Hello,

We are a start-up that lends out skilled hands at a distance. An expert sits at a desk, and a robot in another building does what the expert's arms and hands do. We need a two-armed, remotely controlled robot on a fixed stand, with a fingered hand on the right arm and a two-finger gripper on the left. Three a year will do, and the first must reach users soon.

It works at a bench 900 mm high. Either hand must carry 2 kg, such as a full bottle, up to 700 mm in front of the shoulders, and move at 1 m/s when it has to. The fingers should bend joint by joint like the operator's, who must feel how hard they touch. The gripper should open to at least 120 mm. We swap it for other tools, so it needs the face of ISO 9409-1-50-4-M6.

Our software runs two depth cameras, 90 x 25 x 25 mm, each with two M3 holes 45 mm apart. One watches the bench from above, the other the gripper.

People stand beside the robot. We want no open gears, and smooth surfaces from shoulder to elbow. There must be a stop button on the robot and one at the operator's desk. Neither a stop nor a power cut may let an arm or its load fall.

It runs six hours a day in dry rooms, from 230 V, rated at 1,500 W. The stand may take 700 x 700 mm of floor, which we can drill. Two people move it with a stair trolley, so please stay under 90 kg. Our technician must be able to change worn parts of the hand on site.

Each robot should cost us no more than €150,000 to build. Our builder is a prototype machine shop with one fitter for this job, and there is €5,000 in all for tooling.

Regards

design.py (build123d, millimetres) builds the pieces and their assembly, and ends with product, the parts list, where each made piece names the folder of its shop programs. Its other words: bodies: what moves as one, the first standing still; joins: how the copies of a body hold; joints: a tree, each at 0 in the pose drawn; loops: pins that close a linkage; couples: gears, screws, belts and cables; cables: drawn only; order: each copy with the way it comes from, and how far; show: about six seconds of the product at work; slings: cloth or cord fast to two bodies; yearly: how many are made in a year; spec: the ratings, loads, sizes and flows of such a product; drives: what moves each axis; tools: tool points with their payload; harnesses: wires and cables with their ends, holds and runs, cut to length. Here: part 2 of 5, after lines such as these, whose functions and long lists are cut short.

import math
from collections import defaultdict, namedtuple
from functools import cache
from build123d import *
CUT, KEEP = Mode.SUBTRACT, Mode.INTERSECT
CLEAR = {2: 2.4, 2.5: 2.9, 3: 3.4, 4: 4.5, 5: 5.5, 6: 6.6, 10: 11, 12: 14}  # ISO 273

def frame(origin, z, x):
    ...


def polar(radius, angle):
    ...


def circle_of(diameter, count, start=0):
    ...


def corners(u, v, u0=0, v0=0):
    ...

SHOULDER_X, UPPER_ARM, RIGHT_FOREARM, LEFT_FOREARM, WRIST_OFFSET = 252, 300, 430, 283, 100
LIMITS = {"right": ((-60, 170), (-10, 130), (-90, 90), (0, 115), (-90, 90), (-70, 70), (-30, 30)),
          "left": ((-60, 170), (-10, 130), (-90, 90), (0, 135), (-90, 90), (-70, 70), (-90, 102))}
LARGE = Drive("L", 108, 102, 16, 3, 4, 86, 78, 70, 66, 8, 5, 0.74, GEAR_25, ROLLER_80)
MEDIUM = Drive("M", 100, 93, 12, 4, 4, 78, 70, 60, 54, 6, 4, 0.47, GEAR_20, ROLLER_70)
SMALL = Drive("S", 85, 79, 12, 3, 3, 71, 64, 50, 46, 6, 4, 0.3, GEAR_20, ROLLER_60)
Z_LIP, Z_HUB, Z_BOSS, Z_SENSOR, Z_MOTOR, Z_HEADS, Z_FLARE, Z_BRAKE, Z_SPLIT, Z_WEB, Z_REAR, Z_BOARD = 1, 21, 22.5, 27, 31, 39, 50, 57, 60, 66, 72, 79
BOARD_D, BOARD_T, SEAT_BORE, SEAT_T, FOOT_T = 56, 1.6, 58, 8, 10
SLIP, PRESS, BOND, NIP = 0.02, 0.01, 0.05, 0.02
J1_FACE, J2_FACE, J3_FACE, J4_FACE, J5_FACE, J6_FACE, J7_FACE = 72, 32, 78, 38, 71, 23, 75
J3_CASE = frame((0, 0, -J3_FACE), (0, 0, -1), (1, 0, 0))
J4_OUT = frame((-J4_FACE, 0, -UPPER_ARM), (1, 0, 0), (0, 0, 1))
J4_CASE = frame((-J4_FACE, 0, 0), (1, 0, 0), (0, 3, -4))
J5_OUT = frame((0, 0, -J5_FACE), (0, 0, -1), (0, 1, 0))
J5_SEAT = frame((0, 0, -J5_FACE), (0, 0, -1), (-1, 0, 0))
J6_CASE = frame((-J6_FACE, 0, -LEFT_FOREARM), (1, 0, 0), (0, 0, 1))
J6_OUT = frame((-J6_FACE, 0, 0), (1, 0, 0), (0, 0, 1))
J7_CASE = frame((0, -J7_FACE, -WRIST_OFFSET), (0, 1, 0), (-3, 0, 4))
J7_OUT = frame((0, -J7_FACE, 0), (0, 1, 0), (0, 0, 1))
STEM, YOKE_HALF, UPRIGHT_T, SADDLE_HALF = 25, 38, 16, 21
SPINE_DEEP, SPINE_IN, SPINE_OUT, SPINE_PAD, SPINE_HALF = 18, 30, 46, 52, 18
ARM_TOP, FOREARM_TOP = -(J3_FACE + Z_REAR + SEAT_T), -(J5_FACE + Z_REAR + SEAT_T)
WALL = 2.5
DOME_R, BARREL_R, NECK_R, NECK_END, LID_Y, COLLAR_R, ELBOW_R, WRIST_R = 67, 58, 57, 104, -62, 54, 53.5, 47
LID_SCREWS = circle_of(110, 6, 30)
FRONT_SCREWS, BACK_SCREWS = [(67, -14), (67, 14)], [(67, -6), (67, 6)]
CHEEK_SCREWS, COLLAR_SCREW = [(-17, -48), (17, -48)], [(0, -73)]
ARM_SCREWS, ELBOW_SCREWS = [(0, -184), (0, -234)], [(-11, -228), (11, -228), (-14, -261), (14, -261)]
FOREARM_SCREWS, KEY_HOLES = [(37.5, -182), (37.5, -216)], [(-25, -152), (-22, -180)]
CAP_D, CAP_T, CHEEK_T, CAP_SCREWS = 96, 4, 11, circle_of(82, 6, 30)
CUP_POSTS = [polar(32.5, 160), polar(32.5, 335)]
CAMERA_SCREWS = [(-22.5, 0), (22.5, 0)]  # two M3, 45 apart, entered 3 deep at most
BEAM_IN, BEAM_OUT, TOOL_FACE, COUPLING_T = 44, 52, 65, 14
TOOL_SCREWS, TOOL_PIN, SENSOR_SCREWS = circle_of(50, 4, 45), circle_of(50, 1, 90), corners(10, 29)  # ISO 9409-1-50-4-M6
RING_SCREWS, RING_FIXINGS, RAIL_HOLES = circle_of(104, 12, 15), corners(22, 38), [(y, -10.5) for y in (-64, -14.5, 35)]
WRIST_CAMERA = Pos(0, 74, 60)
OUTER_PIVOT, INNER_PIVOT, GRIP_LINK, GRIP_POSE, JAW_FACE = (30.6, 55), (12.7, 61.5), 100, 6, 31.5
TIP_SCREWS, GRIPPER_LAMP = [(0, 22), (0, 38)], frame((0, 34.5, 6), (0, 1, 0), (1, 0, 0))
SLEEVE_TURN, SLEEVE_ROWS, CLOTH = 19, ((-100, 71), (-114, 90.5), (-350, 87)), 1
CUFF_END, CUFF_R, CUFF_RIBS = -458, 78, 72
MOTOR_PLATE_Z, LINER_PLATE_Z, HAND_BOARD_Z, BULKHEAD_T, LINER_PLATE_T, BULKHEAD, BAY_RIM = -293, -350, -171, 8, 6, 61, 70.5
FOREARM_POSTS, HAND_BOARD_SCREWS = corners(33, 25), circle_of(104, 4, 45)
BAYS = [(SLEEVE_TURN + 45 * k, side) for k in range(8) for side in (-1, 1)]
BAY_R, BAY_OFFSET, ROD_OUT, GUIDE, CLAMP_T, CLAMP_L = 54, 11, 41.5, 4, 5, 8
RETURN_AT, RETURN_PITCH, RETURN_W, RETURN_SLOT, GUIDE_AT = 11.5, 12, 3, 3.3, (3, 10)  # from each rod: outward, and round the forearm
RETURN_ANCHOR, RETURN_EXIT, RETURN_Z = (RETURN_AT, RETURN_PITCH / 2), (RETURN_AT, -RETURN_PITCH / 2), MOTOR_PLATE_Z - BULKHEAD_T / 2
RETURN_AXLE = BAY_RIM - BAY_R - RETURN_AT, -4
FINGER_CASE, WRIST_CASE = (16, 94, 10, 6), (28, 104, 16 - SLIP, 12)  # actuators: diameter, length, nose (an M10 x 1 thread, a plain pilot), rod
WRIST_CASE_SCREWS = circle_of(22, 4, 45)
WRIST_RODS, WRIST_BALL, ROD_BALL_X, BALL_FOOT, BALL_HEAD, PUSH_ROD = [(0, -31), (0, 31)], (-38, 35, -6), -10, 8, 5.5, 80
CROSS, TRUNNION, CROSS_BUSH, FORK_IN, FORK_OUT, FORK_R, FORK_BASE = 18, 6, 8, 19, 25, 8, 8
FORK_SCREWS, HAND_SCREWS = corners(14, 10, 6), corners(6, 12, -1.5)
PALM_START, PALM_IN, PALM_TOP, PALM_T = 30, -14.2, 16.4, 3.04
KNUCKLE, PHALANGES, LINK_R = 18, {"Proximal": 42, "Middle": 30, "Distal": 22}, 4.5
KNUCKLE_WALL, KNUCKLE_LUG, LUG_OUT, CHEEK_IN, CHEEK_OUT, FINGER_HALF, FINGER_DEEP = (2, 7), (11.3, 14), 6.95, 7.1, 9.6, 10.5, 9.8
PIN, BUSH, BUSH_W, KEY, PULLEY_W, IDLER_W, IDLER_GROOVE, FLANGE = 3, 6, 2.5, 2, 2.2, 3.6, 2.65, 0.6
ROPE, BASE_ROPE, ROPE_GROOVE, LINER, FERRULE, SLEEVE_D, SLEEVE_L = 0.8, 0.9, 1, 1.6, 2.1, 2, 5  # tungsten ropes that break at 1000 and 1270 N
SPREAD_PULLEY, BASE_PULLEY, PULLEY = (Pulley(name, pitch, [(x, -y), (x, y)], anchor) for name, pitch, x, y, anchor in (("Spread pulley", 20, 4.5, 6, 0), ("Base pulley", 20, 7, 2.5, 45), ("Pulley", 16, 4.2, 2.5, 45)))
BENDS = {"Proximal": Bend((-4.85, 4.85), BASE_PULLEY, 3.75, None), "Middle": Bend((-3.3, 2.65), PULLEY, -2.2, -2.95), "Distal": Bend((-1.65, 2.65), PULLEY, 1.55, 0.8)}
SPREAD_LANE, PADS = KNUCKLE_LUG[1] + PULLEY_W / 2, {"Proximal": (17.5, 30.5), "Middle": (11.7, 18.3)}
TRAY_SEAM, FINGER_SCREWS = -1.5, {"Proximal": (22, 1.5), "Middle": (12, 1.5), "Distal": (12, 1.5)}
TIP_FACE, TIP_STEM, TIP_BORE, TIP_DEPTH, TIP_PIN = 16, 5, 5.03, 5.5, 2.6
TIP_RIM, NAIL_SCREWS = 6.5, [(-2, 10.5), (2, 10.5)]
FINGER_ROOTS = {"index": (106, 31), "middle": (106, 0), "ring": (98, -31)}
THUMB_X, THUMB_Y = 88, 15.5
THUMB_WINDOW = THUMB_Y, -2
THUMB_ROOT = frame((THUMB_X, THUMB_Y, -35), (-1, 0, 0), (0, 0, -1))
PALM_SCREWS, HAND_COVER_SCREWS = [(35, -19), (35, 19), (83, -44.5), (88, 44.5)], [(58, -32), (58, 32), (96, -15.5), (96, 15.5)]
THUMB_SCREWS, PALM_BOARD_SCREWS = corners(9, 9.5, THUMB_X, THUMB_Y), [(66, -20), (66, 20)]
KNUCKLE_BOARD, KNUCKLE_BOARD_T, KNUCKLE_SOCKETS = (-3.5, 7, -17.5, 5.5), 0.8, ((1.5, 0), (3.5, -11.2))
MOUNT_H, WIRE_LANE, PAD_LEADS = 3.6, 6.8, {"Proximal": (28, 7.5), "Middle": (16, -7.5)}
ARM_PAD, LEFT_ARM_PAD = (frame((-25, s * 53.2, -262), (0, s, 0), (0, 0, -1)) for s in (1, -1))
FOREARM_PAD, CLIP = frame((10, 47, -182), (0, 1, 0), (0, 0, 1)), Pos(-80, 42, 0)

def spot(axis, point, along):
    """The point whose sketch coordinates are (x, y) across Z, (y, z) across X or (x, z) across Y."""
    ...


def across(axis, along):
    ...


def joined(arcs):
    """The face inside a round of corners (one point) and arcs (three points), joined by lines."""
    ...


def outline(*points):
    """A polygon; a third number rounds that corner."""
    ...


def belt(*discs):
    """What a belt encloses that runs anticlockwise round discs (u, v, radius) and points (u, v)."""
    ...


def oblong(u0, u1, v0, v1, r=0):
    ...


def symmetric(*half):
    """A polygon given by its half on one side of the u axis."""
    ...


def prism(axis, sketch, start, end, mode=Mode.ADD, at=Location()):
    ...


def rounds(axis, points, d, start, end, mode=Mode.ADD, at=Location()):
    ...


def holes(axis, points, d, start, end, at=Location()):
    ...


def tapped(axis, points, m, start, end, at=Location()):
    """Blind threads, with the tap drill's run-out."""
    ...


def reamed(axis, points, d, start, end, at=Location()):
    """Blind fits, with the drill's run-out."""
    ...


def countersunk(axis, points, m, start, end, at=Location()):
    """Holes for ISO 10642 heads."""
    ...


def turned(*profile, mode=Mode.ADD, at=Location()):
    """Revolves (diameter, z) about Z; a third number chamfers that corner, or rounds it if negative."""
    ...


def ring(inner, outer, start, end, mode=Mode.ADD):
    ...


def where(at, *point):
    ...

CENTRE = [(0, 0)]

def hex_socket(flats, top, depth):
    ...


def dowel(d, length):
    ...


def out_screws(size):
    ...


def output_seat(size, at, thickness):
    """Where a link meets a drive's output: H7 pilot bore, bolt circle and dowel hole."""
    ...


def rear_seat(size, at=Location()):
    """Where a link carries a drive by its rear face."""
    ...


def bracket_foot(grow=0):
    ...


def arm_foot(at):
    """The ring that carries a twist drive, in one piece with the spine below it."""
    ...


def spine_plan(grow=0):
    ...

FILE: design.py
@cache
def make_upper_arm_frame():
    with BuildPart() as spine:
        prism("Y", outline((-J4_FACE, ARM_TOP), (-SPINE_IN, ARM_TOP), (-SPINE_IN, -178), (-SPINE_DEEP, -178), (-SPINE_DEEP, -260), (-J4_FACE, -260)), -SPINE_HALF, SPINE_HALF)
        holes("X", [(0, -UPPER_ARM)], MEDIUM.outer + 2, -J4_FACE, 0)
        prism("X", spine_plan(), -SPINE_OUT, -J4_FACE)
        prism("X", belt((0, -UPPER_ARM, 37), (15, -221), (-15, -221)), -SPINE_PAD, -SPINE_OUT)
        prism("X", oblong(-6, 6, -UPPER_ARM, -200), -SPINE_PAD, -SPINE_OUT, CUT)
        arm_foot(J3_CASE)
        output_seat(MEDIUM, J4_OUT, SPINE_PAD - J4_FACE)
        holes("Z", out_screws(MEDIUM), 7.8, -FOOT_T, J4_FACE - SPINE_PAD, J4_OUT)
        holes("X", [(0, -208)], 13, -SPINE_OUT, -SPINE_DEEP)
        tapped("X", ARM_SCREWS, 3, -SPINE_DEEP, -SPINE_DEEP - 8)
        tapped("X", ELBOW_SCREWS, 3, -SPINE_PAD, 6 - SPINE_PAD)
    return spine.part


@cache
def make_elbow_yoke():
    """A saddle cradles the drive, from its rear face to the window in the shell, and stands on the next drive's flange."""
    front, inner, top = 17, Z_REAR - J4_FACE, FOOT_T - J5_FACE
    cradle = belt((0, 0, 40), (-SADDLE_HALF, -45), (-8, -49), (8, -49), (SADDLE_HALF, -45))
    with BuildPart() as yoke:
        prism("X", cradle, front, inner)
        prism("X", oblong(-SADDLE_HALF, SADDLE_HALF, top, -20), front, inner, KEEP)
        prism("X", oblong(-SADDLE_HALF, SADDLE_HALF, top, -45), front, 29.5)
        holes("X", CENTRE, MEDIUM.body + 1, front, inner)
        prism("X", cradle, inner, inner + SEAT_T)
        rounds("Z", CENTRE, 78, -J5_FACE, top)
        output_seat(MEDIUM, J5_OUT, FOOT_T)
        rear_seat(MEDIUM, J4_CASE)
        holes("Z", [(MEDIUM.out / 2, 0)], 7.6, top, -30)
    return yoke.part


@cache
def make_forearm_frame():
    inner = Z_REAR - J6_FACE
    with BuildPart() as spine:
        prism("Y", outline((SPINE_IN, FOREARM_TOP), (SPINE_OUT, FOREARM_TOP), (SPINE_OUT, -160), (inner + SEAT_T, -212, 20), (inner + SEAT_T, -260), (SPINE_IN, -260)), -SPINE_HALF, SPINE_HALF)
        holes("X", [(0, -LEFT_FOREARM)], SMALL.body + 2, SPINE_IN, inner)
        prism("X", belt((0, -LEFT_FOREARM, 37), (SPINE_HALF, -222), (-SPINE_HALF, -222)), inner, inner + SEAT_T)
        arm_foot(J5_SEAT)
        rear_seat(SMALL, J6_CASE)
        holes("X", [(0, -199)], 16, SPINE_IN, inner + SEAT_T)
        for side in (-1, 1):
            tapped("Y", FOREARM_SCREWS, 3, side * SPINE_HALF, side * (SPINE_HALF - 7))
    return spine.part


@cache
def make_wrist_link():
    outer, seat = -J6_FACE - CHEEK_T, Z_REAR - J7_FACE
    with BuildPart() as link:
        prism("X", belt((0, 0, 46), (-12, -68), (seat + SEAT_T, -68)), outer, -J6_FACE)
        prism("Y", belt((0, -WRIST_OFFSET, 38), (-15, -52), (outer, -52), (outer, -76)), seat, seat + SEAT_T)
        prism("Y", outline((outer, -52), (-15, -52), (-J6_FACE, -51.5, 6), (-J6_FACE, -44), (outer, -44)), seat, seat + SEAT_T)
        output_seat(SMALL, J6_OUT, CHEEK_T)
        holes("Z", out_screws(SMALL), 7.8, -CHEEK_T, 4 - CHEEK_T, J6_OUT)
        holes("Z", CAP_SCREWS, 2.5, -CHEEK_T, 0, J6_OUT)
        prism("X", belt((0, 0, 4), (0, -28, 4)), outer, outer + 5, CUT)
        prism("X", belt((0, -28, 4), (13, -66, 4)), outer, outer + 5, CUT)
        rear_seat(SMALL, J7_CASE)
        holes("Z", CUP_POSTS, 3, Z_REAR, Z_REAR + SEAT_T, J7_CASE)
    return link.part


@cache
def make_tool_bracket():
    outer = -J7_FACE - CHEEK_T
    with BuildPart() as bracket:
        prism("Z", outline((44, -76), (44, -64), (43.2, -64), (43.2, -J7_FACE, 10), (32, -J7_FACE), (32, -76)), -BEAM_OUT, -6)  # what the cutters leave where three walls meet
        prism("X", outline((-76, -45), (-64, -45), (-64, -BEAM_IN), (-J7_FACE, -BEAM_IN, 10), (-J7_FACE, -33), (-76, -33)), 30, 44, KEEP)
        prism("Y", belt((0, 0, 47), (-34, -BEAM_IN), (-34, -BEAM_OUT), (48, -BEAM_OUT), (48, -6)), outer, -J7_FACE)
        prism("Y", outline((-34, -BEAM_IN), (-34, -BEAM_OUT), (48, -BEAM_OUT), (48, -6), (43.2, -6), (43.2, -BEAM_IN)), -J7_FACE, 43)
        prism("X", oblong(-64, 35, -38, -15, 5), 43, 48, CUT)
        holes("X", RAIL_HOLES, 2, 43, 48)
        output_seat(SMALL, J7_OUT, CHEEK_T)
        holes("Z", out_screws(SMALL), 7.8, -CHEEK_T, 4 - CHEEK_T, J7_OUT)
        holes("Z", CAP_SCREWS, 2.5, -CHEEK_T, 0, J7_OUT)
        prism("Y", oblong(-4, 4, -60, 0), outer, outer + 5, CUT)
        countersunk("Z", SENSOR_SCREWS, 5, -BEAM_IN, -BEAM_OUT)
        holes("Z", RING_FIXINGS, 3, -BEAM_IN, -BEAM_OUT)
    return bracket.part


# Arm shells

def screw_seats(axis, points, seat, far, skin):
    """Bosses from a link's face out to the skin, bored so that an M3 head bears on 3 mm."""
    for point in points:
        add(Solid.make_cylinder(5, abs(far - seat), Plane(spot(axis, point, seat), z_dir=spot(axis, (0, 0), far - seat))) & skin)
    holes(axis, points, CLEAR[3], seat, far)
    holes(axis, points, 6.2, seat + math.copysign(3, far - seat), far)


ABOUT_X, ABOUT_Y, ELBOW = frame((0, 0, 0), (1, 0, 0), (0, 1, 0)), Rot(-90, 0, 0), Pos(0, 0, -UPPER_ARM)
SCOOP = ELBOW * Rot(180 - LIMITS["left"][3][1], 0, 0)


@cache
def shoulder_body(wall):
    dome, barrel, neck = (2 * (r - wall) for r in (DOME_R, BARREL_R, NECK_R))
    with BuildPart() as body:
        turned((0, LID_Y), (dome - 4, LID_Y), (dome, -50, -12), (dome, -34 - wall / 3, -20), (barrel, -16 - wall / 3, -8), (barrel, 70), (0, 70), at=ABOUT_Y * Rot(0, 0, 180))
        turned((0, 0), (neck, 0), (neck, NECK_END), (0, NECK_END), at=ABOUT_X)
        if not wall:
            fillet([e for e in body.edges().filter_by(GeomType.BSPLINE) if abs(math.hypot((e @ 0.5).Y, (e @ 0.5).Z) - NECK_R) < 0.01], 8)
        prism("Y", oblong(-80, 120, -80, 80), LID_Y + 2.4 * wall, J2_FACE - 1, KEEP)
        turned((0, 0), (neck, 0), (neck, NECK_END), (0, NECK_END), at=ABOUT_X)
    return body.part


@cache
def make_shoulder_dome():
    with BuildPart() as shell:
        add(shoulder_body(0))
        add(shoulder_body(WALL), mode=CUT)
        holes("X", CENTRE, LARGE.outer + 2, J1_FACE + 0.5, NECK_END)
        screw_seats("Y", FRONT_SCREWS, J2_FACE - Z_REAR - SEAT_T, -70, shoulder_body(1))
        prism("Y", oblong(-80, 120, -80, 80), 0, 70, CUT)
        holes("Y", CENTRE, 102, LID_Y, LID_Y + 8)
        holes("Y", LID_SCREWS, 1.7, LID_Y, LID_Y + 8)
    return shell.part


@cache
def make_shoulder_back():
    with BuildPart() as shell:
        add(shoulder_body(0))
        add(shoulder_body(WALL), mode=CUT)
        holes("X", CENTRE, LARGE.outer + 2, J1_FACE + 0.5, NECK_END)
        screw_seats("Y", BACK_SCREWS, 42, 70, shoulder_body(1))
        prism("Y", oblong(-80, 120, -80, 80), 0.3, -70, CUT)
        holes("Y", CENTRE, 2 * BARREL_R - 1, J2_FACE - 3, 70)
        prism("Y", oblong(0, 50, -60, 60), J2_FACE - 1.5, 70, CUT)
    return shell.part


@cache
def make_dome_lid():
    with BuildPart() as lid:
        turned((2 * DOME_R - 4, 0), (2 * DOME_R - 10, 6, -8), (60, 11, -150), (0, 11), (0, 11 - WALL), (60, 11 - WALL, -150), (100, 5.2), (100, 0))
        holes("Z", LID_SCREWS, 2.5, 0, 10)
        holes("Z", LID_SCREWS, 4.8, 4, 10)
    return lid.part


@cache
def make_cheek_cover():
    def plan(inset):
        return belt((0, 0, 56 - inset), (-22, -59, 9 - inset), (22, -59, 9 - inset))
    with BuildPart() as cover:
        prism("Y", plan(0), J2_FACE, 56)
        fillet(cover.edges().group_by(Axis.Y)[-1], 5)
        skin = cover.part
        prism("Y", plan(WALL), J2_FACE, 56 - WALL, CUT)
        prism("Y", oblong(-STEM - 2, STEM + 2, -70, -60), J2_FACE, J2_FACE + UPRIGHT_T + 0.5, CUT)
        prism("Y", oblong(-35, 35, -70, -64), J2_FACE, J2_FACE + UPRIGHT_T + 0.5, CUT)
        screw_seats("Y", CHEEK_SCREWS, J2_FACE + UPRIGHT_T, 60, skin)
    return cover.part


@cache
def make_arm_collar():
    with BuildPart() as collar:
        turned((60, -68.5), (2 * COLLAR_R, -68.5, -6), (2 * COLLAR_R, ARM_TOP + 0.5, 1), (2 * (COLLAR_R - WALL), ARM_TOP + 0.5), (2 * (COLLAR_R - WALL), -77.5), (60, -77.5))
        prism("Z", bracket_foot(0.1), -60, -80, CUT)
        prism("Z", oblong(-STEM - 0.1, STEM + 0.1, J2_FACE + 1, 60), -60, -71, CUT)
        holes("X", COLLAR_SCREW, CLEAR[3], -60, 60)
        for side in (-1, 1):
            holes("X", COLLAR_SCREW, 6.2, side * 43, side * 60)
    return collar.part


# z, x from and to, half depth, corner radius; the last row swings round the joint's axis
ARM_ROWS = ((ARM_TOP - 0.5, -52, 52, 52, 51), (-180, -51, 52, 48, 42), (-210, -49.5, 55, 47, 28), (-250, -49, 58, 51, 14), (-UPPER_ARM, -49, 58, ELBOW_R, 9))
FOREARM_ROWS = ((-124, -46, 46, 46, 45), (-146, -52.5, 52.5, 49.5, 46), (-180, -44, 58, 46, 36), (-225, -26, 69, 46, 20), (-LEFT_FOREARM, -26, 71, WRIST_R, 12))


@cache
def limb_body(rows, wall):
    sections = [across("Z", z) * oblong(x0 + wall, x1 - wall, wall - half, half - wall, r - wall) for z, x0, x1, half, r in rows]
    z, x0, x1, half, r = rows[-1]
    with BuildPart() as body:
        loft(sections)
        revolve(across("Z", z) * outline((x0 + wall, 0), (x0 + wall, wall - half, r - wall), (x1 - wall, wall - half, r - wall), (x1 - wall, 0)), Axis((0, 0, z), (1, 0, 0)), 180)
    return body.part


@cache
def upper_arm_body(wall):
    """The front is scooped where the forearm folds against it."""
    with BuildPart() as body:
        add(limb_body(ARM_ROWS, wall))
        turned((0, 59.5 - wall), (86 + wall, 59.5 - wall), (103 + 2 * wall, 70 - wall / 2), (103 + 2 * wall, 150), (0, 150), mode=CUT, at=SCOOP * Rot(0, 0, 90))
        prism("Y", outline((-43 - wall / 2, 59.5 - wall), (43 + wall / 2, 59.5 - wall), (53, 70), (-53, 70)), -25, 12, CUT, SCOOP * Rot(16, 0, 0))
    return body.part


@cache
def upper_arm_shell():
    with BuildPart() as shell:
        add(upper_arm_body(0))
        add(upper_arm_body(WALL), mode=CUT)
        screw_seats("X", ARM_SCREWS, -SPINE_DEEP, 70, limb_body(ARM_ROWS, 1))
        prism("X", outline((0, 0), (48, -60), (-70, -60), (-70, 29), (-29.5, 69.5), (-15.5, 55.5)), -31.5, 31.5, CUT, ELBOW)
    return shell.part


@cache
def make_outer_arm_shell(left=False):
    with BuildPart() as shell:
        add(upper_arm_shell())
        prism("X", oblong(-70, 70, -370, -150), 0, 80, CUT)
        prism("X", spine_plan(0.5), -J4_FACE, 0, CUT)
        prism("X", oblong(19.7, 60, 50, 80.3), -SPINE_DEEP + 0.2, 0, CUT, SCOOP)
        prism("X", outline((-42, -232), (-12, -262), (-12, -202)), -36, 0, CUT)  # the scoop ends square against the frame
        prism("X", elbow_plan(4), -60, -40, CUT)
        prism("X", elbow_plan(-0.3), -60, -48, CUT)
        prism("Z", oblong(-6, 6, -6, 6, 2), -2, 0, at=ARM_PAD)
        if left:
            mirror(about=Plane.XZ, mode=Mode.REPLACE)
    return shell.part


@cache
def make_inner_arm_shell(left=False):
    with BuildPart() as shell:
        prism("X", oblong(-70, 70, -370, -150), 0, 80)
        prism("X", oblong(-6, 6, -250, -170), 0, -SPINE_DEEP)
        prism("X", oblong(20, 60, 50, 80), 0, 0.5 - SPINE_DEEP, at=SCOOP)
        add(upper_arm_shell(), mode=KEEP)
        holes("X", circle_of(60, 3, 90), 2.5, 50, 60, ELBOW)
        if left:
            mirror(about=Plane.XZ, mode=Mode.REPLACE)
    return shell.part


def elbow_plan(inset):
    return belt((0, -UPPER_ARM, 46 - inset), (0, -218, 23 - inset))


@cache
def make_elbow_cover():
    with BuildPart() as cover:
        prism("X", elbow_plan(0), -48, -60)
        fillet(cover.edges().group_by(Axis.X)[0], 5)
        skin = cover.part
        prism("X", elbow_plan(4.3), -46.5, -48)
        prism("X", elbow_plan(6.5), -46.5, -57, CUT)
        prism("X", elbow_plan(15), -60, -59.2, CUT)
        screw_seats("X", ELBOW_SCREWS, -SPINE_PAD, -62, Pos(2, 0, 0) * skin)
    return cover.part


@cache
def forearm_body(wall):
    """Its end tapers where the camera collar swings past."""
    with BuildPart() as body:
        add(limb_body(FOREARM_ROWS, wall))
        extrude(body.faces().sort_by(Axis.Z)[-1], 2, dir=(0, 0, 1))
        extrude(across("X", -60) * belt((0, -LEFT_FOREARM, 61 - wall), (0, -120, 100 - wall)), 140, taper=9.5, mode=KEEP)
    return body.part


@cache
def make_forearm_shell(back=False):
    with BuildPart() as shell:
        add(forearm_body(0))
        add(forearm_body(WALL), mode=CUT)
        screw_seats("Y", FOREARM_SCREWS, -SPINE_HALF, -60, forearm_body(1))
        prism("Y", oblong(-70, 90, -350, -100), -0.15, 70, CUT)
        holes("X", [(0, -LEFT_FOREARM)], 2 * WRIST_R + 6, -50, 5 - J6_FACE)
        holes("Y", KEY_HOLES, 6.2, 0, -60)
        if back:
            mirror(about=Plane.XZ, mode=Mode.REPLACE)
            prism("Z", oblong(-6, 6, -6, 6, 2), -2, 0, at=FOREARM_PAD)
    return shell.part


@cache
def make_cable_clip():
    rim = -CLIP.position.X
    with BuildPart() as clip:
        prism("Z", belt((0, 0, 6.2), (26, -5), (26, 5)), -7, 7)
        holes("Y", [(rim, 0)], 112, -8, 8)
        holes("Z", CENTRE, 7.6, -7, 7)
        prism("Z", symmetric((0, 2.4), (-7, 3.6)), -7, 7, CUT)
    return clip.part


@cache
def make_orange_cap():
    with BuildPart() as cap:
        turned((CAP_D, 0), (CAP_D, CAP_T, 1.2), (18, CAP_T), (18, 2), (72, 2), (72, 0))
        holes("Z", CAP_SCREWS, CLEAR[2.5], 0, CAP_T)
        holes("Z", CAP_SCREWS, 5.2, 2, CAP_T)
    return cap.part


@cache
def make_wrist_cup():
    rim, top = Z_REAR + SEAT_T, J7_FACE + 48
    with BuildPart() as cup:
        turned((76, rim), (76, top, -12), (0, top), (0, top - WALL), (76 - 2 * WALL, top - WALL, WALL - 12), (76 - 2 * WALL, rim))
        rounds("Z", CUP_POSTS, 9, rim, top - 7)
        holes("Z", CENTRE, BOARD_D + 1, rim, rim + 2)
        holes("Z", CUP_POSTS, CLEAR[3], rim, top)
        holes("Z", CUP_POSTS, 6.2, rim + 3, top)
        for post in CUP_POSTS:
            prism("Z", belt((*post, 3.1), (*(1.3 * v for v in post), 3.1)), top - 8, top, CUT)
        prism("X", oblong(-7, 9, rim - 4, rim + 11, 3), 30, 40, CUT)
    return cup.part


# Left tool: z runs from the last axis toward the fingertips

@cache
def make_camera_collar():
    with BuildPart() as collar:
        ring(76, 108, BEAM_OUT, 60)
        rounds("Z", RING_SCREWS, 11, BEAM_OUT, 60)
        prism("Z", outline((-34, 40), (34, 40), (34, 84, 6), (-34, 84, 6)), BEAM_OUT + 4, 60)
        for turn in range(-180, 1, 30):
            for side in (-1, 1):
                prism("Z", oblong(53, 56.5, side, side * 6), BEAM_OUT, 60, at=Rot(0, 0, turn))
        for side in (-1, 1):  # ribs under the camera's shelf
            prism("Z", belt((side * 31, 78, 2.5), (side * 36, 37, 2.5)), BEAM_OUT + 0.6, 60)
        prism("Z", oblong(48.3, 53, -9, 9), 36, BEAM_OUT)  # a lug beside the bracket's wall
        holes("Z", RING_SCREWS, 2.3, BEAM_OUT, 60)
        holes("Z", RING_FIXINGS, CLEAR[3], BEAM_OUT, 60)
        holes("Z", CAMERA_SCREWS, CLEAR[3], -4, 0, WRIST_CAMERA)
        holes("Z", CAMERA_SCREWS, 6.2, -4, -3, WRIST_CAMERA)
        prism("Z", oblong(-4, 4, 30, 60), BEAM_OUT, BEAM_OUT + 4, CUT)
    return collar.part


@cache
def make_collar_ring():
    with BuildPart() as part:
        prism("Z", outline(*[(*p, 8) for p in circle_of(119, 12, 15)]), 60, 65)
        holes("Z", CENTRE, 77, 60, 65)
        holes("Z", RING_SCREWS + RING_FIXINGS, CLEAR[3], 60, 65)
    return part.part


@cache
def wrist_sensor():
    with BuildPart() as sensor:
        turned((0, BEAM_OUT), (75, BEAM_OUT), (75, TOOL_FACE, 0.5), (31.5, TOOL_FACE), (31.5, TOOL_FACE - 4), (0, TOOL_FACE - 4))
        holes("Z", SENSOR_SCREWS, 5, BEAM_OUT, BEAM_OUT + 10)
        holes("Z", TOOL_SCREWS + TOOL_PIN, 6, TOOL_FACE, TOOL_FACE - 10)
    return sensor.part


@cache
def gripper_coupling():
    with BuildPart() as coupling:
        turned((0, -3), (31.48, -3), (31.48, 0), (75, 0), (75, COUPLING_T, 0.5), (0, COUPLING_T))
        rounds("Z", TOOL_PIN, 5.98, 0, -5)
        holes("Z", TOOL_SCREWS, CLEAR[6], 0, COUPLING_T)
        holes("Z", TOOL_SCREWS, 11, 7.5, COUPLING_T)
        holes("Z", corners(14, 29), 5, 1, COUPLING_T)
        holes("Z", circle_of(78, 8, 22.5), 7, 0, 5)
    return coupling.part


@cache
def gripper_base():
    with BuildPart() as base:
        turned((0, 0), (75, 0, 0.5), (75, 70), (0, 70))
        prism("Y", outline((-38, 0), (38, 0), (38, 61, 6), (14, 70, 8), (-14, 70, 8), (-38, 61, 6)), -40, 40, KEEP)
        for side in (-1, 1):
            prism("X", outline((side * 40, 31), (side * 13, 42, 8), (side * 13, 72), (side * 40, 72)), -40, 40, CUT)
            holes("Y", [(side * x, z) for x, z in (OUTER_PIVOT, INNER_PIVOT)], 5.06, -14, 14)
        prism("Y", outline((-40, 72), (-40, 36), (-30, 36), (-30, 28), (30, 28), (30, 36), (40, 36), (40, 72)), -6.1, 6.1, CUT)
        holes("Z", CENTRE, 6.06, 18, 28)
        holes("Z", corners(14, 29), CLEAR[5], 0, 45)
        holes("Z", corners(14, 29), 9.2, 26, 45)
        holes("Z", CENTRE, 4, 0, 4, GRIPPER_LAMP)
        holes("X", [(0, 15)], 2.5, 35.5, 38, Rot(0, 0, 55))
        for side in (-1, 1):
            holes("X", [(0, 21)], 7, side * 35, side * 38)
            rounds("X", [(0, 21)], 5.5, side * 35, side * 37)
            holes("X", [(0, 21)], 2.5, side * 35.5, side * 37)
    return base.part


def pivots(points, half):
    """Pins through the gripper's links, with a screw head at each end."""
    rounds("Y", points, 5, -half, half)
    for side in (-1, 1):
        rounds("Y", points, 7, side * half, side * (half + 1.2))
        holes("Y", points, 2.5, side * half, side * (half + 1.2))


@cache
def gripper_worm():
    with BuildPart() as worm:
        turned((0, 18.1), (6, 18.1), (6, 42), (12, 42), (12, 64), (0, 64))
    return worm.part


GRIP_ELBOW = (29, 8)  # links of the gripper: z from their pivot toward the fingertip, x outward


@cache
def gripper_knuckle():
    with BuildPart() as knuckle:
        prism("Y", belt((0, 0, 7), (*GRIP_ELBOW, 6.5)), -6, 6)
        prism("Y", joined([[Vector(0, 0)], [Vector(polar(24.4, a)) for a in (178, 205, 232)]]), -4, 4)
        pivots(CENTRE + [GRIP_ELBOW], 13.5)
    return knuckle.part


@cache
def gripper_finger():
    with BuildPart() as finger:
        prism("Y", belt((*GRIP_ELBOW, 6.5), (0, GRIP_LINK, 6)), -13.5, 13.5)
        prism("Y", oblong(10, 40, 0, 24), -6, 6, CUT)
        prism("Y", oblong(-10, 20, GRIP_LINK - 10, GRIP_LINK + 10), -7.6, 7.6, CUT)
        prism("X", oblong(-7, 7, GRIP_LINK - 19, GRIP_LINK - 13, 2), 7, 20, CUT)
        holes("Y", [GRIP_ELBOW], 5, -14, 14)
        pivots([(0, GRIP_LINK)], 13.5)
    return finger.part


@cache
def gripper_bar():
    with BuildPart() as bar:
        prism("Y", belt((0, 0, 5.5), (0, GRIP_LINK, 5)), -18.5, 18.5)
        prism("Y", oblong(-7, 7, -7, GRIP_LINK + 7), -13.1, 13.1, CUT)
        prism("Y", oblong(-4, 0, 24, GRIP_LINK - 18), -14, 14)
        pivots(CENTRE + [(0, GRIP_LINK)], 18.5)
        holes("Y", CENTRE, 6, -6.2, 6.2)
        holes("Y", [(0, GRIP_LINK - 18)], 2.5, -19, 19)
    return bar.part


@cache
def gripper_tip():
    inner = (INNER_PIVOT[0] - OUTER_PIVOT[0], INNER_PIVOT[1] - OUTER_PIVOT[1])
    with BuildPart() as tip:
        prism("Y", belt((0, 0, 5.5), (-11, 16), (-11, 46), (-17, 46), (-17, 14.5), (*inner, 5.5)), -7.5, 7.5)
        rounds("Y", [inner], 9, -13, 13)
        holes("Y", CENTRE + [inner], 5.06, -14, 14)
        holes("X", TIP_SCREWS, CLEAR[3], -18, -10)
        holes("X", [(0, 30)], 3, -18, -10)
    return tip.part


@cache
def make_gripper_jaw():
    with BuildPart() as jaw:
        prism("Y", outline((-17, 15), (-17, 50), (-22, 82, 2), (-JAW_FACE, 82), (-JAW_FACE, 15)), -13.5, 13.5)
        holes("X", TIP_SCREWS, 2.3, -17, -28)
    return jaw.part


# Right forearm

SLEEVE_AXES = Rot(0, 0, SLEEVE_TURN)


def octagon(apothem):
    return outline(*[(*p, 4) for p in circle_of(2 * apothem / math.cos(math.pi / 8), 8, SLEEVE_TURN + 22.5)])


def bay_point(bay, radius, offset):
    angle, side = bay
    return tuple(where(Rot(0, 0, angle), radius, side * offset, 0))[:2]


def rod_points(outward=0, aside=0):
    """Each bay's rod, or a place so much further out and round the forearm."""
    return [bay_point(bay, BAY_R + outward, BAY_OFFSET + bay[1] * aside) for bay in BAYS]


def return_seats():
    """The middle of each return pulley; z points outward, and y toward the elbow."""
    return [frame((*point, RETURN_Z), polar(1, angle), polar(1, angle + 90)) for (angle, _), point in zip(BAYS, rod_points(RETURN_AT))]


def cover_threads(z, rim):
    for side in (-1, 1):
        tapped("X", [(0, z)], 3, side * rim, side * (rim - 8), SLEEVE_AXES)


@cache
def make_rear_bulkhead():
    with BuildPart() as plate:
        prism("Z", octagon(BULKHEAD), FOREARM_TOP, FOREARM_TOP + SEAT_T)
        rear_seat(MEDIUM, J5_SEAT)
        countersunk("Z", FOREARM_POSTS, 5, FOREARM_TOP + SEAT_T, FOREARM_TOP)
        holes("Z", HAND_BOARD_SCREWS, 3, FOREARM_TOP, FOREARM_TOP + SEAT_T)
        holes("Z", [polar(50, a + b) for a in (0, 180) for b in (0, 68, 90, 112, 158)], 14, FOREARM_TOP, FOREARM_TOP + SEAT_T)
        cover_threads(FOREARM_TOP + SEAT_T / 2, BULKHEAD)
    return plate.part


@cache
def make_motor_plate():
    span = MOTOR_PLATE_Z, MOTOR_PLATE_Z - BULKHEAD_T
    with BuildPart() as plate:
        prism("Z", octagon(BAY_RIM), *span)
        holes("Z", rod_points(), FINGER_CASE[2], *span)  # M10 x 1
        holes("Z", WRIST_RODS, WRIST_CASE[2] + SLIP, *span)
        for point in WRIST_RODS:
            holes("Z", WRIST_CASE_SCREWS, 3.2, *span, Pos(point))
        holes("Z", rod_points(*GUIDE_AT), GUIDE - PRESS, *span)
        reach = RETURN_PITCH / 2 + FLANGE
        for one, other, seat in zip(rod_points(RETURN_AT, -reach), rod_points(RETURN_AT, reach), return_seats()):
            prism("Z", belt((*one, RETURN_SLOT / 2), (*other, RETURN_SLOT / 2)), *span, CUT)
            reamed("Z", CENTRE, PIN - PRESS, *RETURN_AXLE, seat)
        holes("Z", FOREARM_POSTS, CLEAR[5], *span)
        holes("Z", CENTRE, 32, *span)
        cover_threads(sum(span) / 2, BAY_RIM)
    return plate.part


@cache
def make_liner_plate():
    span = LINER_PLATE_Z, LINER_PLATE_Z - LINER_PLATE_T
    with BuildPart() as plate:
        prism("Z", octagon(BAY_RIM), *span)
        for _, y in WRIST_RODS:
            prism("Z", oblong(-25, 8, y - 10, y + 10, 5), *span, CUT)
        holes("Z", [(-24, 0)], 16, *span)
        holes("Z", rod_points() + rod_points(*RETURN_EXIT), 3, *span)
        holes("Z", rod_points(*GUIDE_AT), GUIDE + 0.1, *span)
        holes("Z", FORK_SCREWS, CLEAR[5], *span)
        countersunk("Z", FOREARM_POSTS, 5, *span[::-1])
    return plate.part


@cache
def make_long_post():
    length = FOREARM_TOP - MOTOR_PLATE_Z
    with BuildPart() as post:
        rounds("Z", CENTRE, 10, 0, length)
        tapped("Z", CENTRE, 5, 0, 12)
        tapped("Z", CENTRE, 5, length, length - 12)
    return post.part


@cache
def make_short_post():
    with BuildPart() as post:
        ring(6, 10, 0, MOTOR_PLATE_Z - BULKHEAD_T - LINER_PLATE_Z)
    return post.part


@cache
def actuator_case(d, length, nose, rod, depth, screws=()):
    """Brushless motor, encoder, brake, driver and ball screw on one axis; z = 0 is the shoulder of the nose."""
    with BuildPart() as case:
        turned((0, -length), (d, -length, 0.5), (d, 0), (nose, 0), (nose, BULKHEAD_T, 0.4), (rod + 0.06, BULKHEAD_T), (rod + 0.06, -depth), (0, -depth))
        if screws:
            holes("Z", screws, 3, 0, -10)
    return case.part


@cache
def finger_rod():
    with BuildPart() as rod:
        rounds("Z", CENTRE, 6, -20, ROD_OUT)
        holes("Z", CENTRE, 3, ROD_OUT, ROD_OUT - 7)
        holes("Z", CENTRE, 2.5, ROD_OUT - 7, ROD_OUT - 11)
    return rod.part


ROD_BALL_Z = WRIST_BALL[2] + math.sqrt(PUSH_ROD ** 2 - math.dist(WRIST_BALL[:2], (ROD_BALL_X, WRIST_RODS[1][1])) ** 2)
WRIST_ROD_OUT = MOTOR_PLATE_Z + RIGHT_FOREARM - ROD_BALL_Z


@cache
def wrist_rod():
    with BuildPart() as rod:
        rounds("Z", CENTRE, WRIST_CASE[3], -46, WRIST_ROD_OUT + 5)
        prism("Z", oblong(-7, ROD_BALL_X + BALL_FOOT, -7, 7), WRIST_ROD_OUT - 9, WRIST_ROD_OUT + 5, CUT)
        holes("X", [(0, WRIST_ROD_OUT)], 4, -7, 7)
    return rod.part


@cache
def rod_end_ball():
    with BuildPart() as ball:
        Sphere(6)
        turned((0, BALL_HEAD), (6, BALL_HEAD), (6, -6), (8, -7), (8, -BALL_FOOT), (0, -BALL_FOOT))
        holes("Z", CENTRE, 6, BALL_HEAD, 7)
        holes("Z", CENTRE, 4.05, -BALL_FOOT, BALL_HEAD)
    return ball.part

@cache
def push_rod():
    with BuildPart() as rod:
        rounds("Z", CENTRE, 4.8, 0, PUSH_ROD)
        rounds("X", CENTRE, 17, -2.5, 2.5)
        rounds("Y", [(0, PUSH_ROD)], 17, -2.5, 2.5)
        Sphere(6.03, rotation=(0, 90, 0), mode=CUT)
        with Locations((0, 0, PUSH_ROD)):
            Sphere(6.03, rotation=(90, 0, 0), mode=CUT)
    return rod.part


@cache
def make_tendon_clamp():
    """A crosshead on a guide pin. The closing strand leaves it toward the wrist and the opening strand toward the return pulley, so the loop keeps its length."""
    anchor, guide = ((outward, -aside) for outward, aside in (RETURN_ANCHOR, GUIDE_AT))
    with BuildPart() as clamp:
        prism("Z", belt((0, 0, 4.5), (*guide, 3.5), (*anchor, 2.5)), 0, CLAMP_L)
        holes("Z", CENTRE, 12, CLAMP_T, CLAMP_L)
        holes("Z", CENTRE, CLEAR[3], 0, CLAMP_T)
        holes("Z", [anchor], 1.2, 0, CLAMP_L)
        holes("Z", [anchor], SLEEVE_D + 0.1, CLAMP_L, CLAMP_L - SLEEVE_L)
        holes("Z", [guide], GUIDE + 0.03, 0, CLAMP_L)
    return clamp.part


@cache
def rope_terminal():
    """A hollow screw that holds the clamp on the rod. The closing strand runs through it to a sleeve behind its tip, and doesn't turn with it."""
    with BuildPart() as terminal:
        prism("Z", outline(*circle_of(5.5 / math.cos(math.pi / 6), 6)), 0, 2.5)
        rounds("Z", CENTRE, 3, -10, 0)
        holes("Z", CENTRE, 1.1, -10, 2.5)
    return terminal.part


@cache
def liner_adjuster():
    """Screwed out, it tensions the loop."""
    with BuildPart() as adjuster:
        prism("Z", outline(*circle_of(5 / math.cos(math.pi / 6), 6)), 0, 3)
        rounds("Z", CENTRE, 3, 0, -LINER_PLATE_T)
        holes("Z", CENTRE, 1.2, -LINER_PLATE_T, 0)
        holes("Z", CENTRE, FERRULE, 0, 3)
    return adjuster.part


def facet_corners(radius):
    return [polar(radius, 90 * k + a) for k in range(4) for a in (-30, 30)]


def sleeve_sections(inset):
    return [across("Z", z - 0.5 * inset * (k == 1)) * outline(*[(*p, 14 - inset) for p in facet_corners(radius - (1.15 if k else 2) * inset)]) for k, (z, radius) in enumerate(SLEEVE_ROWS)]


COVER_SCREWS, COVER_HEADS = [(0, FOREARM_TOP + SEAT_T / 2), (0, MOTOR_PLATE_Z - BULKHEAD_T / 2)], 74


@cache
def make_forearm_cover():
    with BuildPart() as cover:
        add(sleeve_form(CLOTH))
        add(sleeve_form(CLOTH + 2), mode=CUT)
        extrude(sleeve_sections(CLOTH + 0.9)[0], 4, dir=(0, 0, -1), mode=CUT)
        for point, rim in zip(COVER_SCREWS, (BULKHEAD, BAY_RIM)):
            add(Solid.make_cylinder(4.3, 30, Plane(spot("X", point, rim), z_dir=(1, 0, 0))) & sleeve_form(CLOTH + 1))
        prism("X", oblong(-100, 100, -500, 0), 0, -100, CUT)
        countersunk("X", COVER_SCREWS, 3, COVER_HEADS, BULKHEAD)
        holes("X", COVER_SCREWS, 6.72, COVER_HEADS, 90)
    return cover.part


@cache
def sleeve_form(inset):
    with BuildPart() as form:
        loft(sleeve_sections(inset), ruled=True)
    return form.part


@cache
def cuff_form(inset):
    """A rib knit that runs from the faceted sleeve to a round wrist."""
    def facet(angle):
        off = (angle + 30) % 90
        middle, half = (30, 30) if off < 60 else (75, 15)
        return SLEEVE_ROWS[-1][1] * math.cos(math.radians(half)) / math.cos(math.radians(off - middle)) - 0.4
    angles = [180 * k / CUFF_RIBS for k in range(2 * CUFF_RIBS)]
    with BuildPart() as form:
        loft([across("Z", z) * outline(*[polar(radius(a) + rib * (k % 2) - inset, a) for k, a in enumerate(angles)])
              for z, radius, rib in ((SLEEVE_ROWS[-1][0], facet, 0.6), (CUFF_END, lambda a: CUFF_R, 0.9))], ruled=True)
    return form.part


# z, reach toward the back, the palm, the index finger and the ring finger, fullness, depth of the folds
GLOVE_ROWS = ((CUFF_END, *[CUFF_R - 0.6] * 4, 2, 0), (-467, 70, 73, 83, 77, 2, 2), (-476, 61, 67, 85, 77, 2.1, 2.5), (-485, 51, 60, 78, 74, 2.4, 1.8), (-494, 41.5, 53, 67, 67.5, 3.2, 0.8), (-503, 32.6, 48, 56, 60, 5, 0))
HEM = 3


@cache
def glove_form(inset):
    """The rows are the inside of the cloth; its hem lies flat on the hand cover."""
    def inside(row, k):
        z, back, palm, upper, lower, fullness, fold = GLOVE_ROWS[min(max(row, 0), len(GLOVE_ROWS) - 1)]
        c, s = polar(1, 90 + 360 * k / 32)
        power = fullness * (1 + 1.4 * (c < 0 and fullness > 4))
        size = (abs(c) ** power + abs(s) ** power) ** (-1 / power)
        return Vector(((palm if c > 0 else back) + fold * math.sin(8 * s - z / 5)) * c * size, (lower if s > 0 else upper) * s * size, z)

    def section(row, sloping=True):
        points = []
        for k in range(1, 33):
            out = (inside(row, k + 1) - inside(row, k - 1)).cross(Vector(0, 0, 1)).normalized()
            along = inside(row + 1, k) - inside(row - 1, k)
            points.append(inside(row, k) + (out * math.hypot(1, along.dot(out) / along.Z) if sloping else out + Vector(0, 0, -0.5)) * (CLOTH - inset))
        return Face(Wire([Edge.make_spline(points, periodic=True, parameters=list(range(33)))]))
    with BuildPart() as form:
        sections = [section(row, row < len(GLOVE_ROWS) - 1) for row in range(len(GLOVE_ROWS))]
        loft(sections[:-1])
        loft(sections[-2:], ruled=True)
        extrude(form.faces().sort_by(Axis.Z)[0], HEM - (CLOTH - inset) / 2, dir=(0, 0, -1))
    return form.part


def cloth_panel(form, side=1):
    with BuildPart() as panel:
        add(form(0))
        add(form(CLOTH), mode=CUT)
        prism("X", oblong(-100, 100, -600, 0), 0, -100 * side, CUT)
    return panel.part


@cache
def make_sleeve_panel():
    return cloth_panel(sleeve_form)


@cache
def make_cuff_panel():
    return cloth_panel(cuff_form)


@cache
def make_glove_panel(side):
    return cloth_panel(glove_form, side)


# Right wrist: a hollow cross between two forks, about the wrist's centre

@cache
def make_wrist_fork():
    """Its legs lean toward the palm, out of the way of the hand fork's bar."""
    root = LINER_PLATE_Z - LINER_PLATE_T + RIGHT_FOREARM
    with BuildPart() as fork:
        prism("Y", belt((0, 0, FORK_R), (19.5, root - 10, 7.5)), -FORK_OUT, FORK_OUT)
        prism("Y", oblong(-14, 27, root - 10, root), -FORK_OUT, FORK_OUT)
        fillet(fork.edges().filter_by(Axis.Y).sort_by_distance((12, 0, root - 10))[0], 5)
        prism("X", oblong(-FORK_IN, FORK_IN, -30, root - 10, 6), -15, 30, CUT)
        for side in (-1, 1):
            prism("Z", oblong(-30, 8, side * FORK_IN, side * 40, 5), root, root - 15, CUT)
        holes("Y", CENTRE, CROSS_BUSH - PRESS, -30, 30)
        holes("Z", FORK_SCREWS, 5, root, root - 10)
    return fork.part


@cache
def make_wrist_cross():
    with BuildPart() as cross:
        prism("Z", oblong(-CROSS, CROSS, -CROSS, CROSS, 12), -5, 5)
        holes("Z", CENTRE, 22, -5, 5)
        for axis in "XY":
            holes(axis, CENTRE, TRUNNION - PRESS, -CROSS, CROSS)
    return cross.part


@cache
def make_hand_fork():
    (x, y, z), floor = WRIST_BALL, FORK_BASE - PALM_START
    tip = y - BALL_FOOT
    with BuildPart() as fork:
        prism("X", belt((0, 0, FORK_R), (-FORK_R, floor), (FORK_R, floor)), -FORK_OUT, FORK_OUT)
        prism("Z", oblong(-FORK_IN, FORK_IN, -10, 10), floor, 10, CUT)
        prism("Z", symmetric((-FORK_OUT, FORK_R), (-10, 17, 4), (7, 17, 4), (FORK_OUT, FORK_R)), -PALM_START, floor)
        prism("X", oblong(-FORK_R, FORK_R, -18, -4.5), x, -FORK_OUT)
        prism("X", outline((-FORK_R, -18), (FORK_R, -18), (tip, z - 4.5), (tip, z + 4.5), (16, z + 4.5), (10, -4.5, 4), (-10, -4.5, 4), (-16, z + 4.5), (-tip, z + 4.5), (-tip, z - 4.5)), x - 5, x + 5)
        holes("X", CENTRE, CROSS_BUSH - PRESS, -FORK_OUT, FORK_OUT)
        for side in (-1, 1):
            tapped("Y", [(x, z)], 4, side * tip, side * (tip - 7))
        holes("Z", [(-1.5, 0)], 18, -PALM_START, floor)
        holes("Z", HAND_SCREWS, CLEAR[3], -PALM_START, floor)
    return fork.part


@cache
def wrist_bush():
    """Its flange takes the cross's end thrust."""
    with BuildPart() as bush:
        turned((TRUNNION + 0.04, -0.95), (12, -0.95), (12, 0), (CROSS_BUSH, 0), (CROSS_BUSH, FORK_OUT - FORK_IN), (TRUNNION + 0.04, FORK_OUT - FORK_IN))
    return bush.part


@cache
def trunnion():
    with BuildPart() as part:
        add(dowel(TRUNNION, 14))
        holes("Z", CENTRE, 4, 14, 9)
    return part.part


# Hand

def palm_plan():
    (index, _), (ring_x, _) = FINGER_ROOTS["index"], FINGER_ROOTS["ring"]
    return outline((PALM_START, -24), (62, -47, 15), (ring_x + 5, -47, 8), (ring_x + 5, -18, 4), (index + 5, -11, 4), (index + 5, 47, 8), (62, 47, 15), (PALM_START, 24))


def pillar_x(y):
    """The back of the pillars that stand between the fingers' liners and seat those of the spread loops."""
    return 85 if y > 0 else 80


@cache
def make_palm_frame():
    floor, near, far, strand = PALM_IN - PALM_T, pillar_x(-1), pillar_x(1), SPREAD_PULLEY.pitch / 2
    with BuildPart() as palm:
        prism("Z", palm_plan(), floor, PALM_TOP)
        prism("Z", outline((near + 6, -60), (130, -60), (130, 60), (far + 6, 60), (far + 6, 0), (near + 6, 0)), PALM_IN, PALM_TOP, CUT)
        prism("Z", outline((40, -27, 4), (63, -44, 12), (near, -44, 3.3), (near, 0), (far, 0), (far, 44, 3.3), (63, 44, 12), (40, 27, 4)), PALM_IN, PALM_TOP, CUT)
        for _, y in FINGER_ROOTS.values():
            prism("Z", oblong(near - 1, far + 7, y - 7, y + 7), PALM_IN, PALM_TOP, CUT)
            for lane in (y - strand, y + strand):
                prism("Z", belt((pillar_x(lane) - 5, lane, 1.25), (pillar_x(lane) + 2, lane, 1.25)), SPREAD_LANE - 1.1, PALM_TOP, CUT)
                holes("X", [(lane, SPREAD_LANE)], ROPE_GROOVE, pillar_x(lane), far + 7)
        holes("Z", FINGER_ROOTS.values(), BUSH - PRESS, floor, PALM_IN)
        holes("Z", THUMB_SCREWS, CLEAR[2.5], floor, PALM_IN)
        holes("Z", [(THUMB_X + side * 9, THUMB_Y) for side in (-1, 1)], 10.5, floor, PALM_IN)
        holes("Z", [(THUMB_X - SPREAD_LANE, THUMB_Y + side * strand) for side in (-1, 1)], CLEAR[2.5], floor, PALM_IN)
        holes("X", [(0, 1.5)], 18, PALM_START, 41)
        holes("X", [THUMB_WINDOW], 8, far, far + 6)  # the thumb's closing liners pass through this pillar
        holes("X", [(-y, -x) for x, y in HAND_SCREWS], 3, PALM_START, 41)
        tapped("Z", PALM_SCREWS, 2.5, PALM_TOP, PALM_TOP - 6)
    return palm.part


@cache
def make_palm_plate():
    with BuildPart() as plate:
        prism("Z", palm_plan(), 0, PALM_T)
        holes("Z", FINGER_ROOTS.values(), BUSH - PRESS, 0, PALM_T)
        holes("Z", PALM_SCREWS, CLEAR[2.5], 0, PALM_T)
        holes("Z", HAND_COVER_SCREWS + PALM_BOARD_SCREWS, 2.5, 0, PALM_T)
        prism("Z", oblong(42, 58, -20, 20, 5), 0, PALM_T, CUT)
    return plate.part


@cache
def make_palm_board():
    with BuildPart() as board:
        prism("Z", oblong(62.5, 86, -37, 37, 2), 0, BOARD_T)
        holes("Z", PALM_BOARD_SCREWS, 2.7, 0, BOARD_T)
    return board.part


@cache
def make_knuckle_board():
    """About a finger's spread axis: joins the flat cable from the palm board to the plug of the finger's wires."""
    with BuildPart() as board:
        prism("Z", oblong(*KNUCKLE_BOARD, 1), 0, KNUCKLE_BOARD_T)
    return board.part


@cache
def make_hand_cover():
    """z = 0 lies on the palm plate; the apron roofs the knuckle boards."""
    apron, (near, far, low, high) = 5.6, KNUCKLE_BOARD
    with BuildPart() as cover:
        prism("Z", palm_plan(), 0, apron)
        chamfer(cover.edges().group_by(Axis.Z)[-1], 0.6)
        prism("Z", oblong(39, 120, -50, 50), 0, apron, KEEP)
        for inset, mode in ((0, Mode.ADD), (1.5, CUT)):
            loft([across("Z", z) * symmetric((39.5 + inset + lean, 26 - inset - lean, 2), (62, 43 - inset - lean / 2, 4), (97 - inset - 2 * lean, 43 - inset - lean / 2, 4)) for z, lean in ((0, 0), (9, 0.5), (13 - inset, 3.5))], ruled=True, mode=mode)
        prism("Z", oblong(77.5, 86.5, -28, 24, 1), 12.6, 13, CUT)
        rounds("Z", HAND_COVER_SCREWS, 7.5, 0, 8)
        rounds("Z", HAND_COVER_SCREWS[:2], 7.5, 8, 12)
        holes("Z", HAND_COVER_SCREWS, CLEAR[2.5], 0, 14)
        holes("Z", HAND_COVER_SCREWS, 5, 3, 14)
        holes("Z", PALM_SCREWS[2:], 5.4, 0, apron)
        for x, y in FINGER_ROOTS.values():
            prism("Z", oblong(near - 0.4, far + 5, low - 0.4, high + 0.4), 0, 4.3, CUT, Pos(x, y))
            prism("X", oblong(y - 4.5, y + 4.5, 0, 14), 88, max(x + near, 99), CUT)
        prism("Y", oblong(66, 78, 3.5, 8), 40, 48, CUT)
    return cover.part


def liner_seats(points, start, end):
    """Along X: a liner's ferrule stops on the step, and the rope runs on."""
    holes("X", points, ROPE_GROOVE, start, end)
    holes("X", points, FERRULE, start, (start + end) / 2)


THUMB_FOOT = THUMB_ROOT.position.Z - PALM_IN + PALM_T


@cache
def make_thumb_base():
    """In the thumb's own coordinates"""
    foot = THUMB_FOOT, THUMB_FOOT + 6
    with BuildPart() as base:
        prism("Z", belt((0, 0, 5), (foot[1], 13), (foot[0], 13), (foot[0], -13), (foot[1], -13)), PALM_IN - 4, PALM_TOP + 4)
        prism("Y", oblong(foot[1], 10, PALM_IN, PALM_TOP), -14, 14, CUT)
        holes("Z", CENTRE, BUSH - PRESS, -22, 22)
        holes("X", [(0, -9), (0, 9)], 10.5, *foot)
        holes("X", [(THUMB_Y - y, THUMB_X - x) for x, y in THUMB_SCREWS], 2.5, *foot)
        liner_seats([(side * SPREAD_PULLEY.pitch / 2, SPREAD_LANE) for side in (-1, 1)], *foot)
    return base.part


def strand_start(bend, side):
    """Where a strand leaves the knuckle, in line with the groove it runs to: side is -1 for the palm, 1 for the back."""
    return bend.lane if bend.idlers is None else bend.idlers + side * IDLER_GROOVE / 3, side * bend.pulley.pitch / 2


@cache
def make_knuckle():
    """A wall with two cheeks for the first bend, and two lugs for the stub pins of the spread axis. Six liners cross that axis between the lugs and end in the wall."""
    (back, front), (inner, outer) = KNUCKLE_WALL, KNUCKLE_LUG
    with BuildPart() as knuckle:
        prism("Y", symmetric((-6, outer), (front, outer), (front, LINK_R, 4), (KNUCKLE, LINK_R)), -CHEEK_OUT, CHEEK_OUT)
        rounds("Y", [(KNUCKLE, 0)], 2 * LINK_R, -CHEEK_OUT, CHEEK_OUT)
        prism("Z", belt((0, 0, LINK_R), (back, -CHEEK_OUT), (30, -CHEEK_OUT), (30, CHEEK_OUT), (back, CHEEK_OUT)), -outer, outer, KEEP)
        prism("Z", oblong(-6, back, -10, 10), -inner, inner, CUT)
        prism("Z", oblong(front, 30, -CHEEK_IN, CHEEK_IN), -outer, outer, CUT)
        holes("Z", CENTRE, PIN - PRESS, -outer, outer)
        reamed("Z", SPREAD_PULLEY.keys, KEY - PRESS, outer, outer - 2)
        holes("Y", [(KNUCKLE, 0)], BUSH - PRESS, -10, 10)
        liner_seats([strand_start(bend, side) for bend in BENDS.values() for side in (-1, 1)], back, front)
    return knuckle.part


@cache
def make_phalanx(name):
    length, (slot, pulley, lane, _) = PHALANGES[name], BENDS[name]
    with BuildPart() as link:
        if name == "Distal":
            prism("Y", belt((0, 0, LINK_R), (TIP_FACE, -LINK_R), (TIP_FACE, LINK_R)), -CHEEK_OUT, CHEEK_OUT)
            reamed("X", CENTRE, TIP_BORE, TIP_FACE, TIP_FACE - TIP_DEPTH)
            holes("Z", [(TIP_FACE - TIP_PIN, 0)], KEY - PRESS, -5, 5)
        else:
            prism("Y", belt((0, 0, LINK_R), (length, 0, LINK_R)), -CHEEK_OUT, CHEEK_OUT)
            prism("Z", oblong(length - PULLEY.pitch / 2 - 1.3, length + 9, -CHEEK_IN, CHEEK_IN, 2.1), -5, 5, CUT)
            holes("Y", [(length, 0)], BUSH - PRESS, -10, 10)
            holes("Z", [PAD_LEADS[name]], 2.4, -5, 5)
        prism("Z", oblong(-9, pulley.pitch / 2 + 2.8, *slot, 2.1), -5, 5, CUT)
        for side in (-1, 1):
            prism("Z", oblong(-9, pulley.pitch / 2 + 0.5, side * LUG_OUT, side * 15, 2.1), -5, 5, CUT)
            tapped("Y", [FINGER_SCREWS[name]], 2, side * CHEEK_OUT, side * (CHEEK_OUT - 4))
        holes("Y", CENTRE, PIN - PRESS, -10, 10)
        holes("Y", pulley.keys, KEY - PRESS, 0, math.copysign(10, lane))
    return link.part


@cache
def finger_shell(name):
    end, rise, inside, back = PHALANGES[name] - 0.3, 2.4 if name == "Proximal" else 0, FINGER_DEEP - 1, FINGER_DEEP + 0.4
    with BuildPart() as cover:
        prism("Y", outline((0.3, 0), (FINGER_DEEP + 0.3 + 1.5 * rise, -FINGER_DEEP), (end - FINGER_DEEP * (name != "Distal"), -FINGER_DEEP), (end, 0), (end, back), (0.3, back + rise)), -FINGER_HALF, FINGER_HALF)
        chamfer([e for e in cover.edges() if e.center().Z > 8 and abs(e.center().Y) > 10], 0.7)
        prism("Y", outline((0, -inside), (end + 1, -inside), (end + 1, inside), (0, inside + rise)), -CHEEK_OUT - BOND, CHEEK_OUT + BOND, CUT)
        holes("Y", CENTRE + [(PHALANGES[name], 0)] * (name != "Distal"), 2 * LINK_R + 0.6, -11, 11)
        if name in PAD_LEADS:
            holes("Z", [PAD_LEADS[name]], 2.4, -FINGER_DEEP, -6)
            prism("Z", oblong(end - 5, end + 2, 4, 9.6, 1.5) if rise else oblong(-2, 5.3, -9.6, -4, 1.5), 6, 14, CUT)
        for side in (-1, 1) * bool(rise):
            prism("Z", outline((0, side * 4), (3, side * 8), (5.5, side * 9), (5.5, side * 11), (0, side * 11)), -11, 14, CUT)
    return cover.part


@cache
def make_finger_cover(name):
    """The back of a segment; it comes off for stringing."""
    with BuildPart() as cover:
        add(finger_shell(name))
        prism("Z", oblong(-5, 50, -15, 15), TRAY_SEAM, 15, KEEP)
        holes("Y", [FINGER_SCREWS[name]], 2.2, -11, 11)
    return cover.part


@cache
def make_finger_tray(name):
    """The palm side of a segment, bonded to the link's flanks."""
    with BuildPart() as tray:
        add(finger_shell(name))
        prism("Z", oblong(-5, 50, -15, 15), TRAY_SEAM, 15, CUT)
    return tray.part


@cache
def cover_screw():
    with BuildPart() as screw:
        turned((0, -4), (2, -4), (2, 0), (4, 0), (4, 0.5, 0.2), (0, 0.5))
        hex_socket(1.3, 0.5, 1)
    return screw.part


@cache
def touch_pad(name):
    with BuildPart() as pad:
        prism("Z", oblong(*PADS[name], -9, 9, 2), -FINGER_DEEP - 1.5, -FINGER_DEEP)
    return pad.part


def sheave(pitch, width):
    bed = ROPE_GROOVE / 2
    ring(PIN + 0.03, pitch + 2 * FLANGE, -width / 2, width / 2)
    revolve(Plane.XZ * belt(((pitch - ROPE) / 2 + bed, 0, bed), (pitch, 0, bed)), Axis.Z, mode=CUT)


def sleeve_radius(pitch):
    """The sleeve lies as a chord of the pitch circle."""
    return round(math.sqrt(pitch ** 2 - SLEEVE_L ** 2) / 2, 1)


@cache
def make_pulley(name):
    """The sleeve that is swaged on the middle of the rope drops into a pocket across the rim, and bears on its end walls."""
    _, pitch, keys, anchor = next(p for p in (SPREAD_PULLEY, BASE_PULLEY, PULLEY) if p.name == name)
    half = SLEEVE_L / 2 + BOND
    with BuildPart() as pulley:
        sheave(pitch, PULLEY_W)
        holes("Z", keys, KEY + 0.02, -PULLEY_W, PULLEY_W, Rot(0, 0, -anchor))
        prism("Z", oblong(sleeve_radius(pitch) - SLEEVE_D / 2, pitch, -half, half), -PULLEY_W, PULLEY_W, CUT)
    return pulley.part


@cache
def make_return_pulley():
    with BuildPart() as pulley:
        sheave(RETURN_PITCH, RETURN_W)
    return pulley.part


@cache
def make_idler():
    """Its groove is three ropes wide: the palm strand goes right round, so that it stays on in a bend, and the back strand lies beside it."""
    with BuildPart() as idler:
        ring(PIN + 0.03, PULLEY.pitch + 2 * FLANGE, -IDLER_W / 2, IDLER_W / 2)
        ring(PULLEY.pitch - ROPE, PULLEY.pitch + 2, -IDLER_GROOVE / 2, IDLER_GROOVE / 2, CUT)
    return idler.part


@cache
def make_finger_bush():
    with BuildPart() as bush:
        turned((PIN + 0.03, 0), (BUSH + PRESS, 0, 0.3), (BUSH + PRESS, BUSH_W), (PIN + 0.03, BUSH_W))
    return bush.part


def nail(grow):
    half, tip = 4.4 + grow, 13.8 + grow
    return outline((-half, TIP_RIM), (half, TIP_RIM), (half, tip, 3 + grow), (-half, tip, 3 + grow))


@cache
def tip_sensor():
    """Its stem slides in without turning, and a cross pin clocks it with the lead and the screwed nail plate toward the finger's back."""
    with BuildPart() as sensor:
        turned((0, -5), (TIP_STEM, -5, 0.3), (TIP_STEM, 0), (13, 0), (13, 16, 2), (0, 16))
        holes("Y", [(0, -TIP_PIN)], KEY, -3, 3)
        prism("Y", nail(0), 4, 8.5)
        rounds("Y", NAIL_SCREWS, 2.4, 8.5, 9)
        holes("Y", NAIL_SCREWS, 1, 8.5, 9)
    return sensor.part


@cache
def fingertip_form():
    with BuildPart() as form:
        turned((0, TIP_RIM), (19.5, TIP_RIM), (19, 25, -9), (0, 25))
    return form.part


@cache
def nail_notch():
    with BuildPart() as notch:
        prism("Y", nail(0.1), 0, 11)
    return notch.part


@cache
def make_fingertip():
    with BuildPart() as cap:
        add(fingertip_form())
        turned((0, TIP_RIM), (13, TIP_RIM), (13, 16, 2), (0, 16), mode=CUT)
        add(nail_notch(), mode=CUT)
    return cap.part
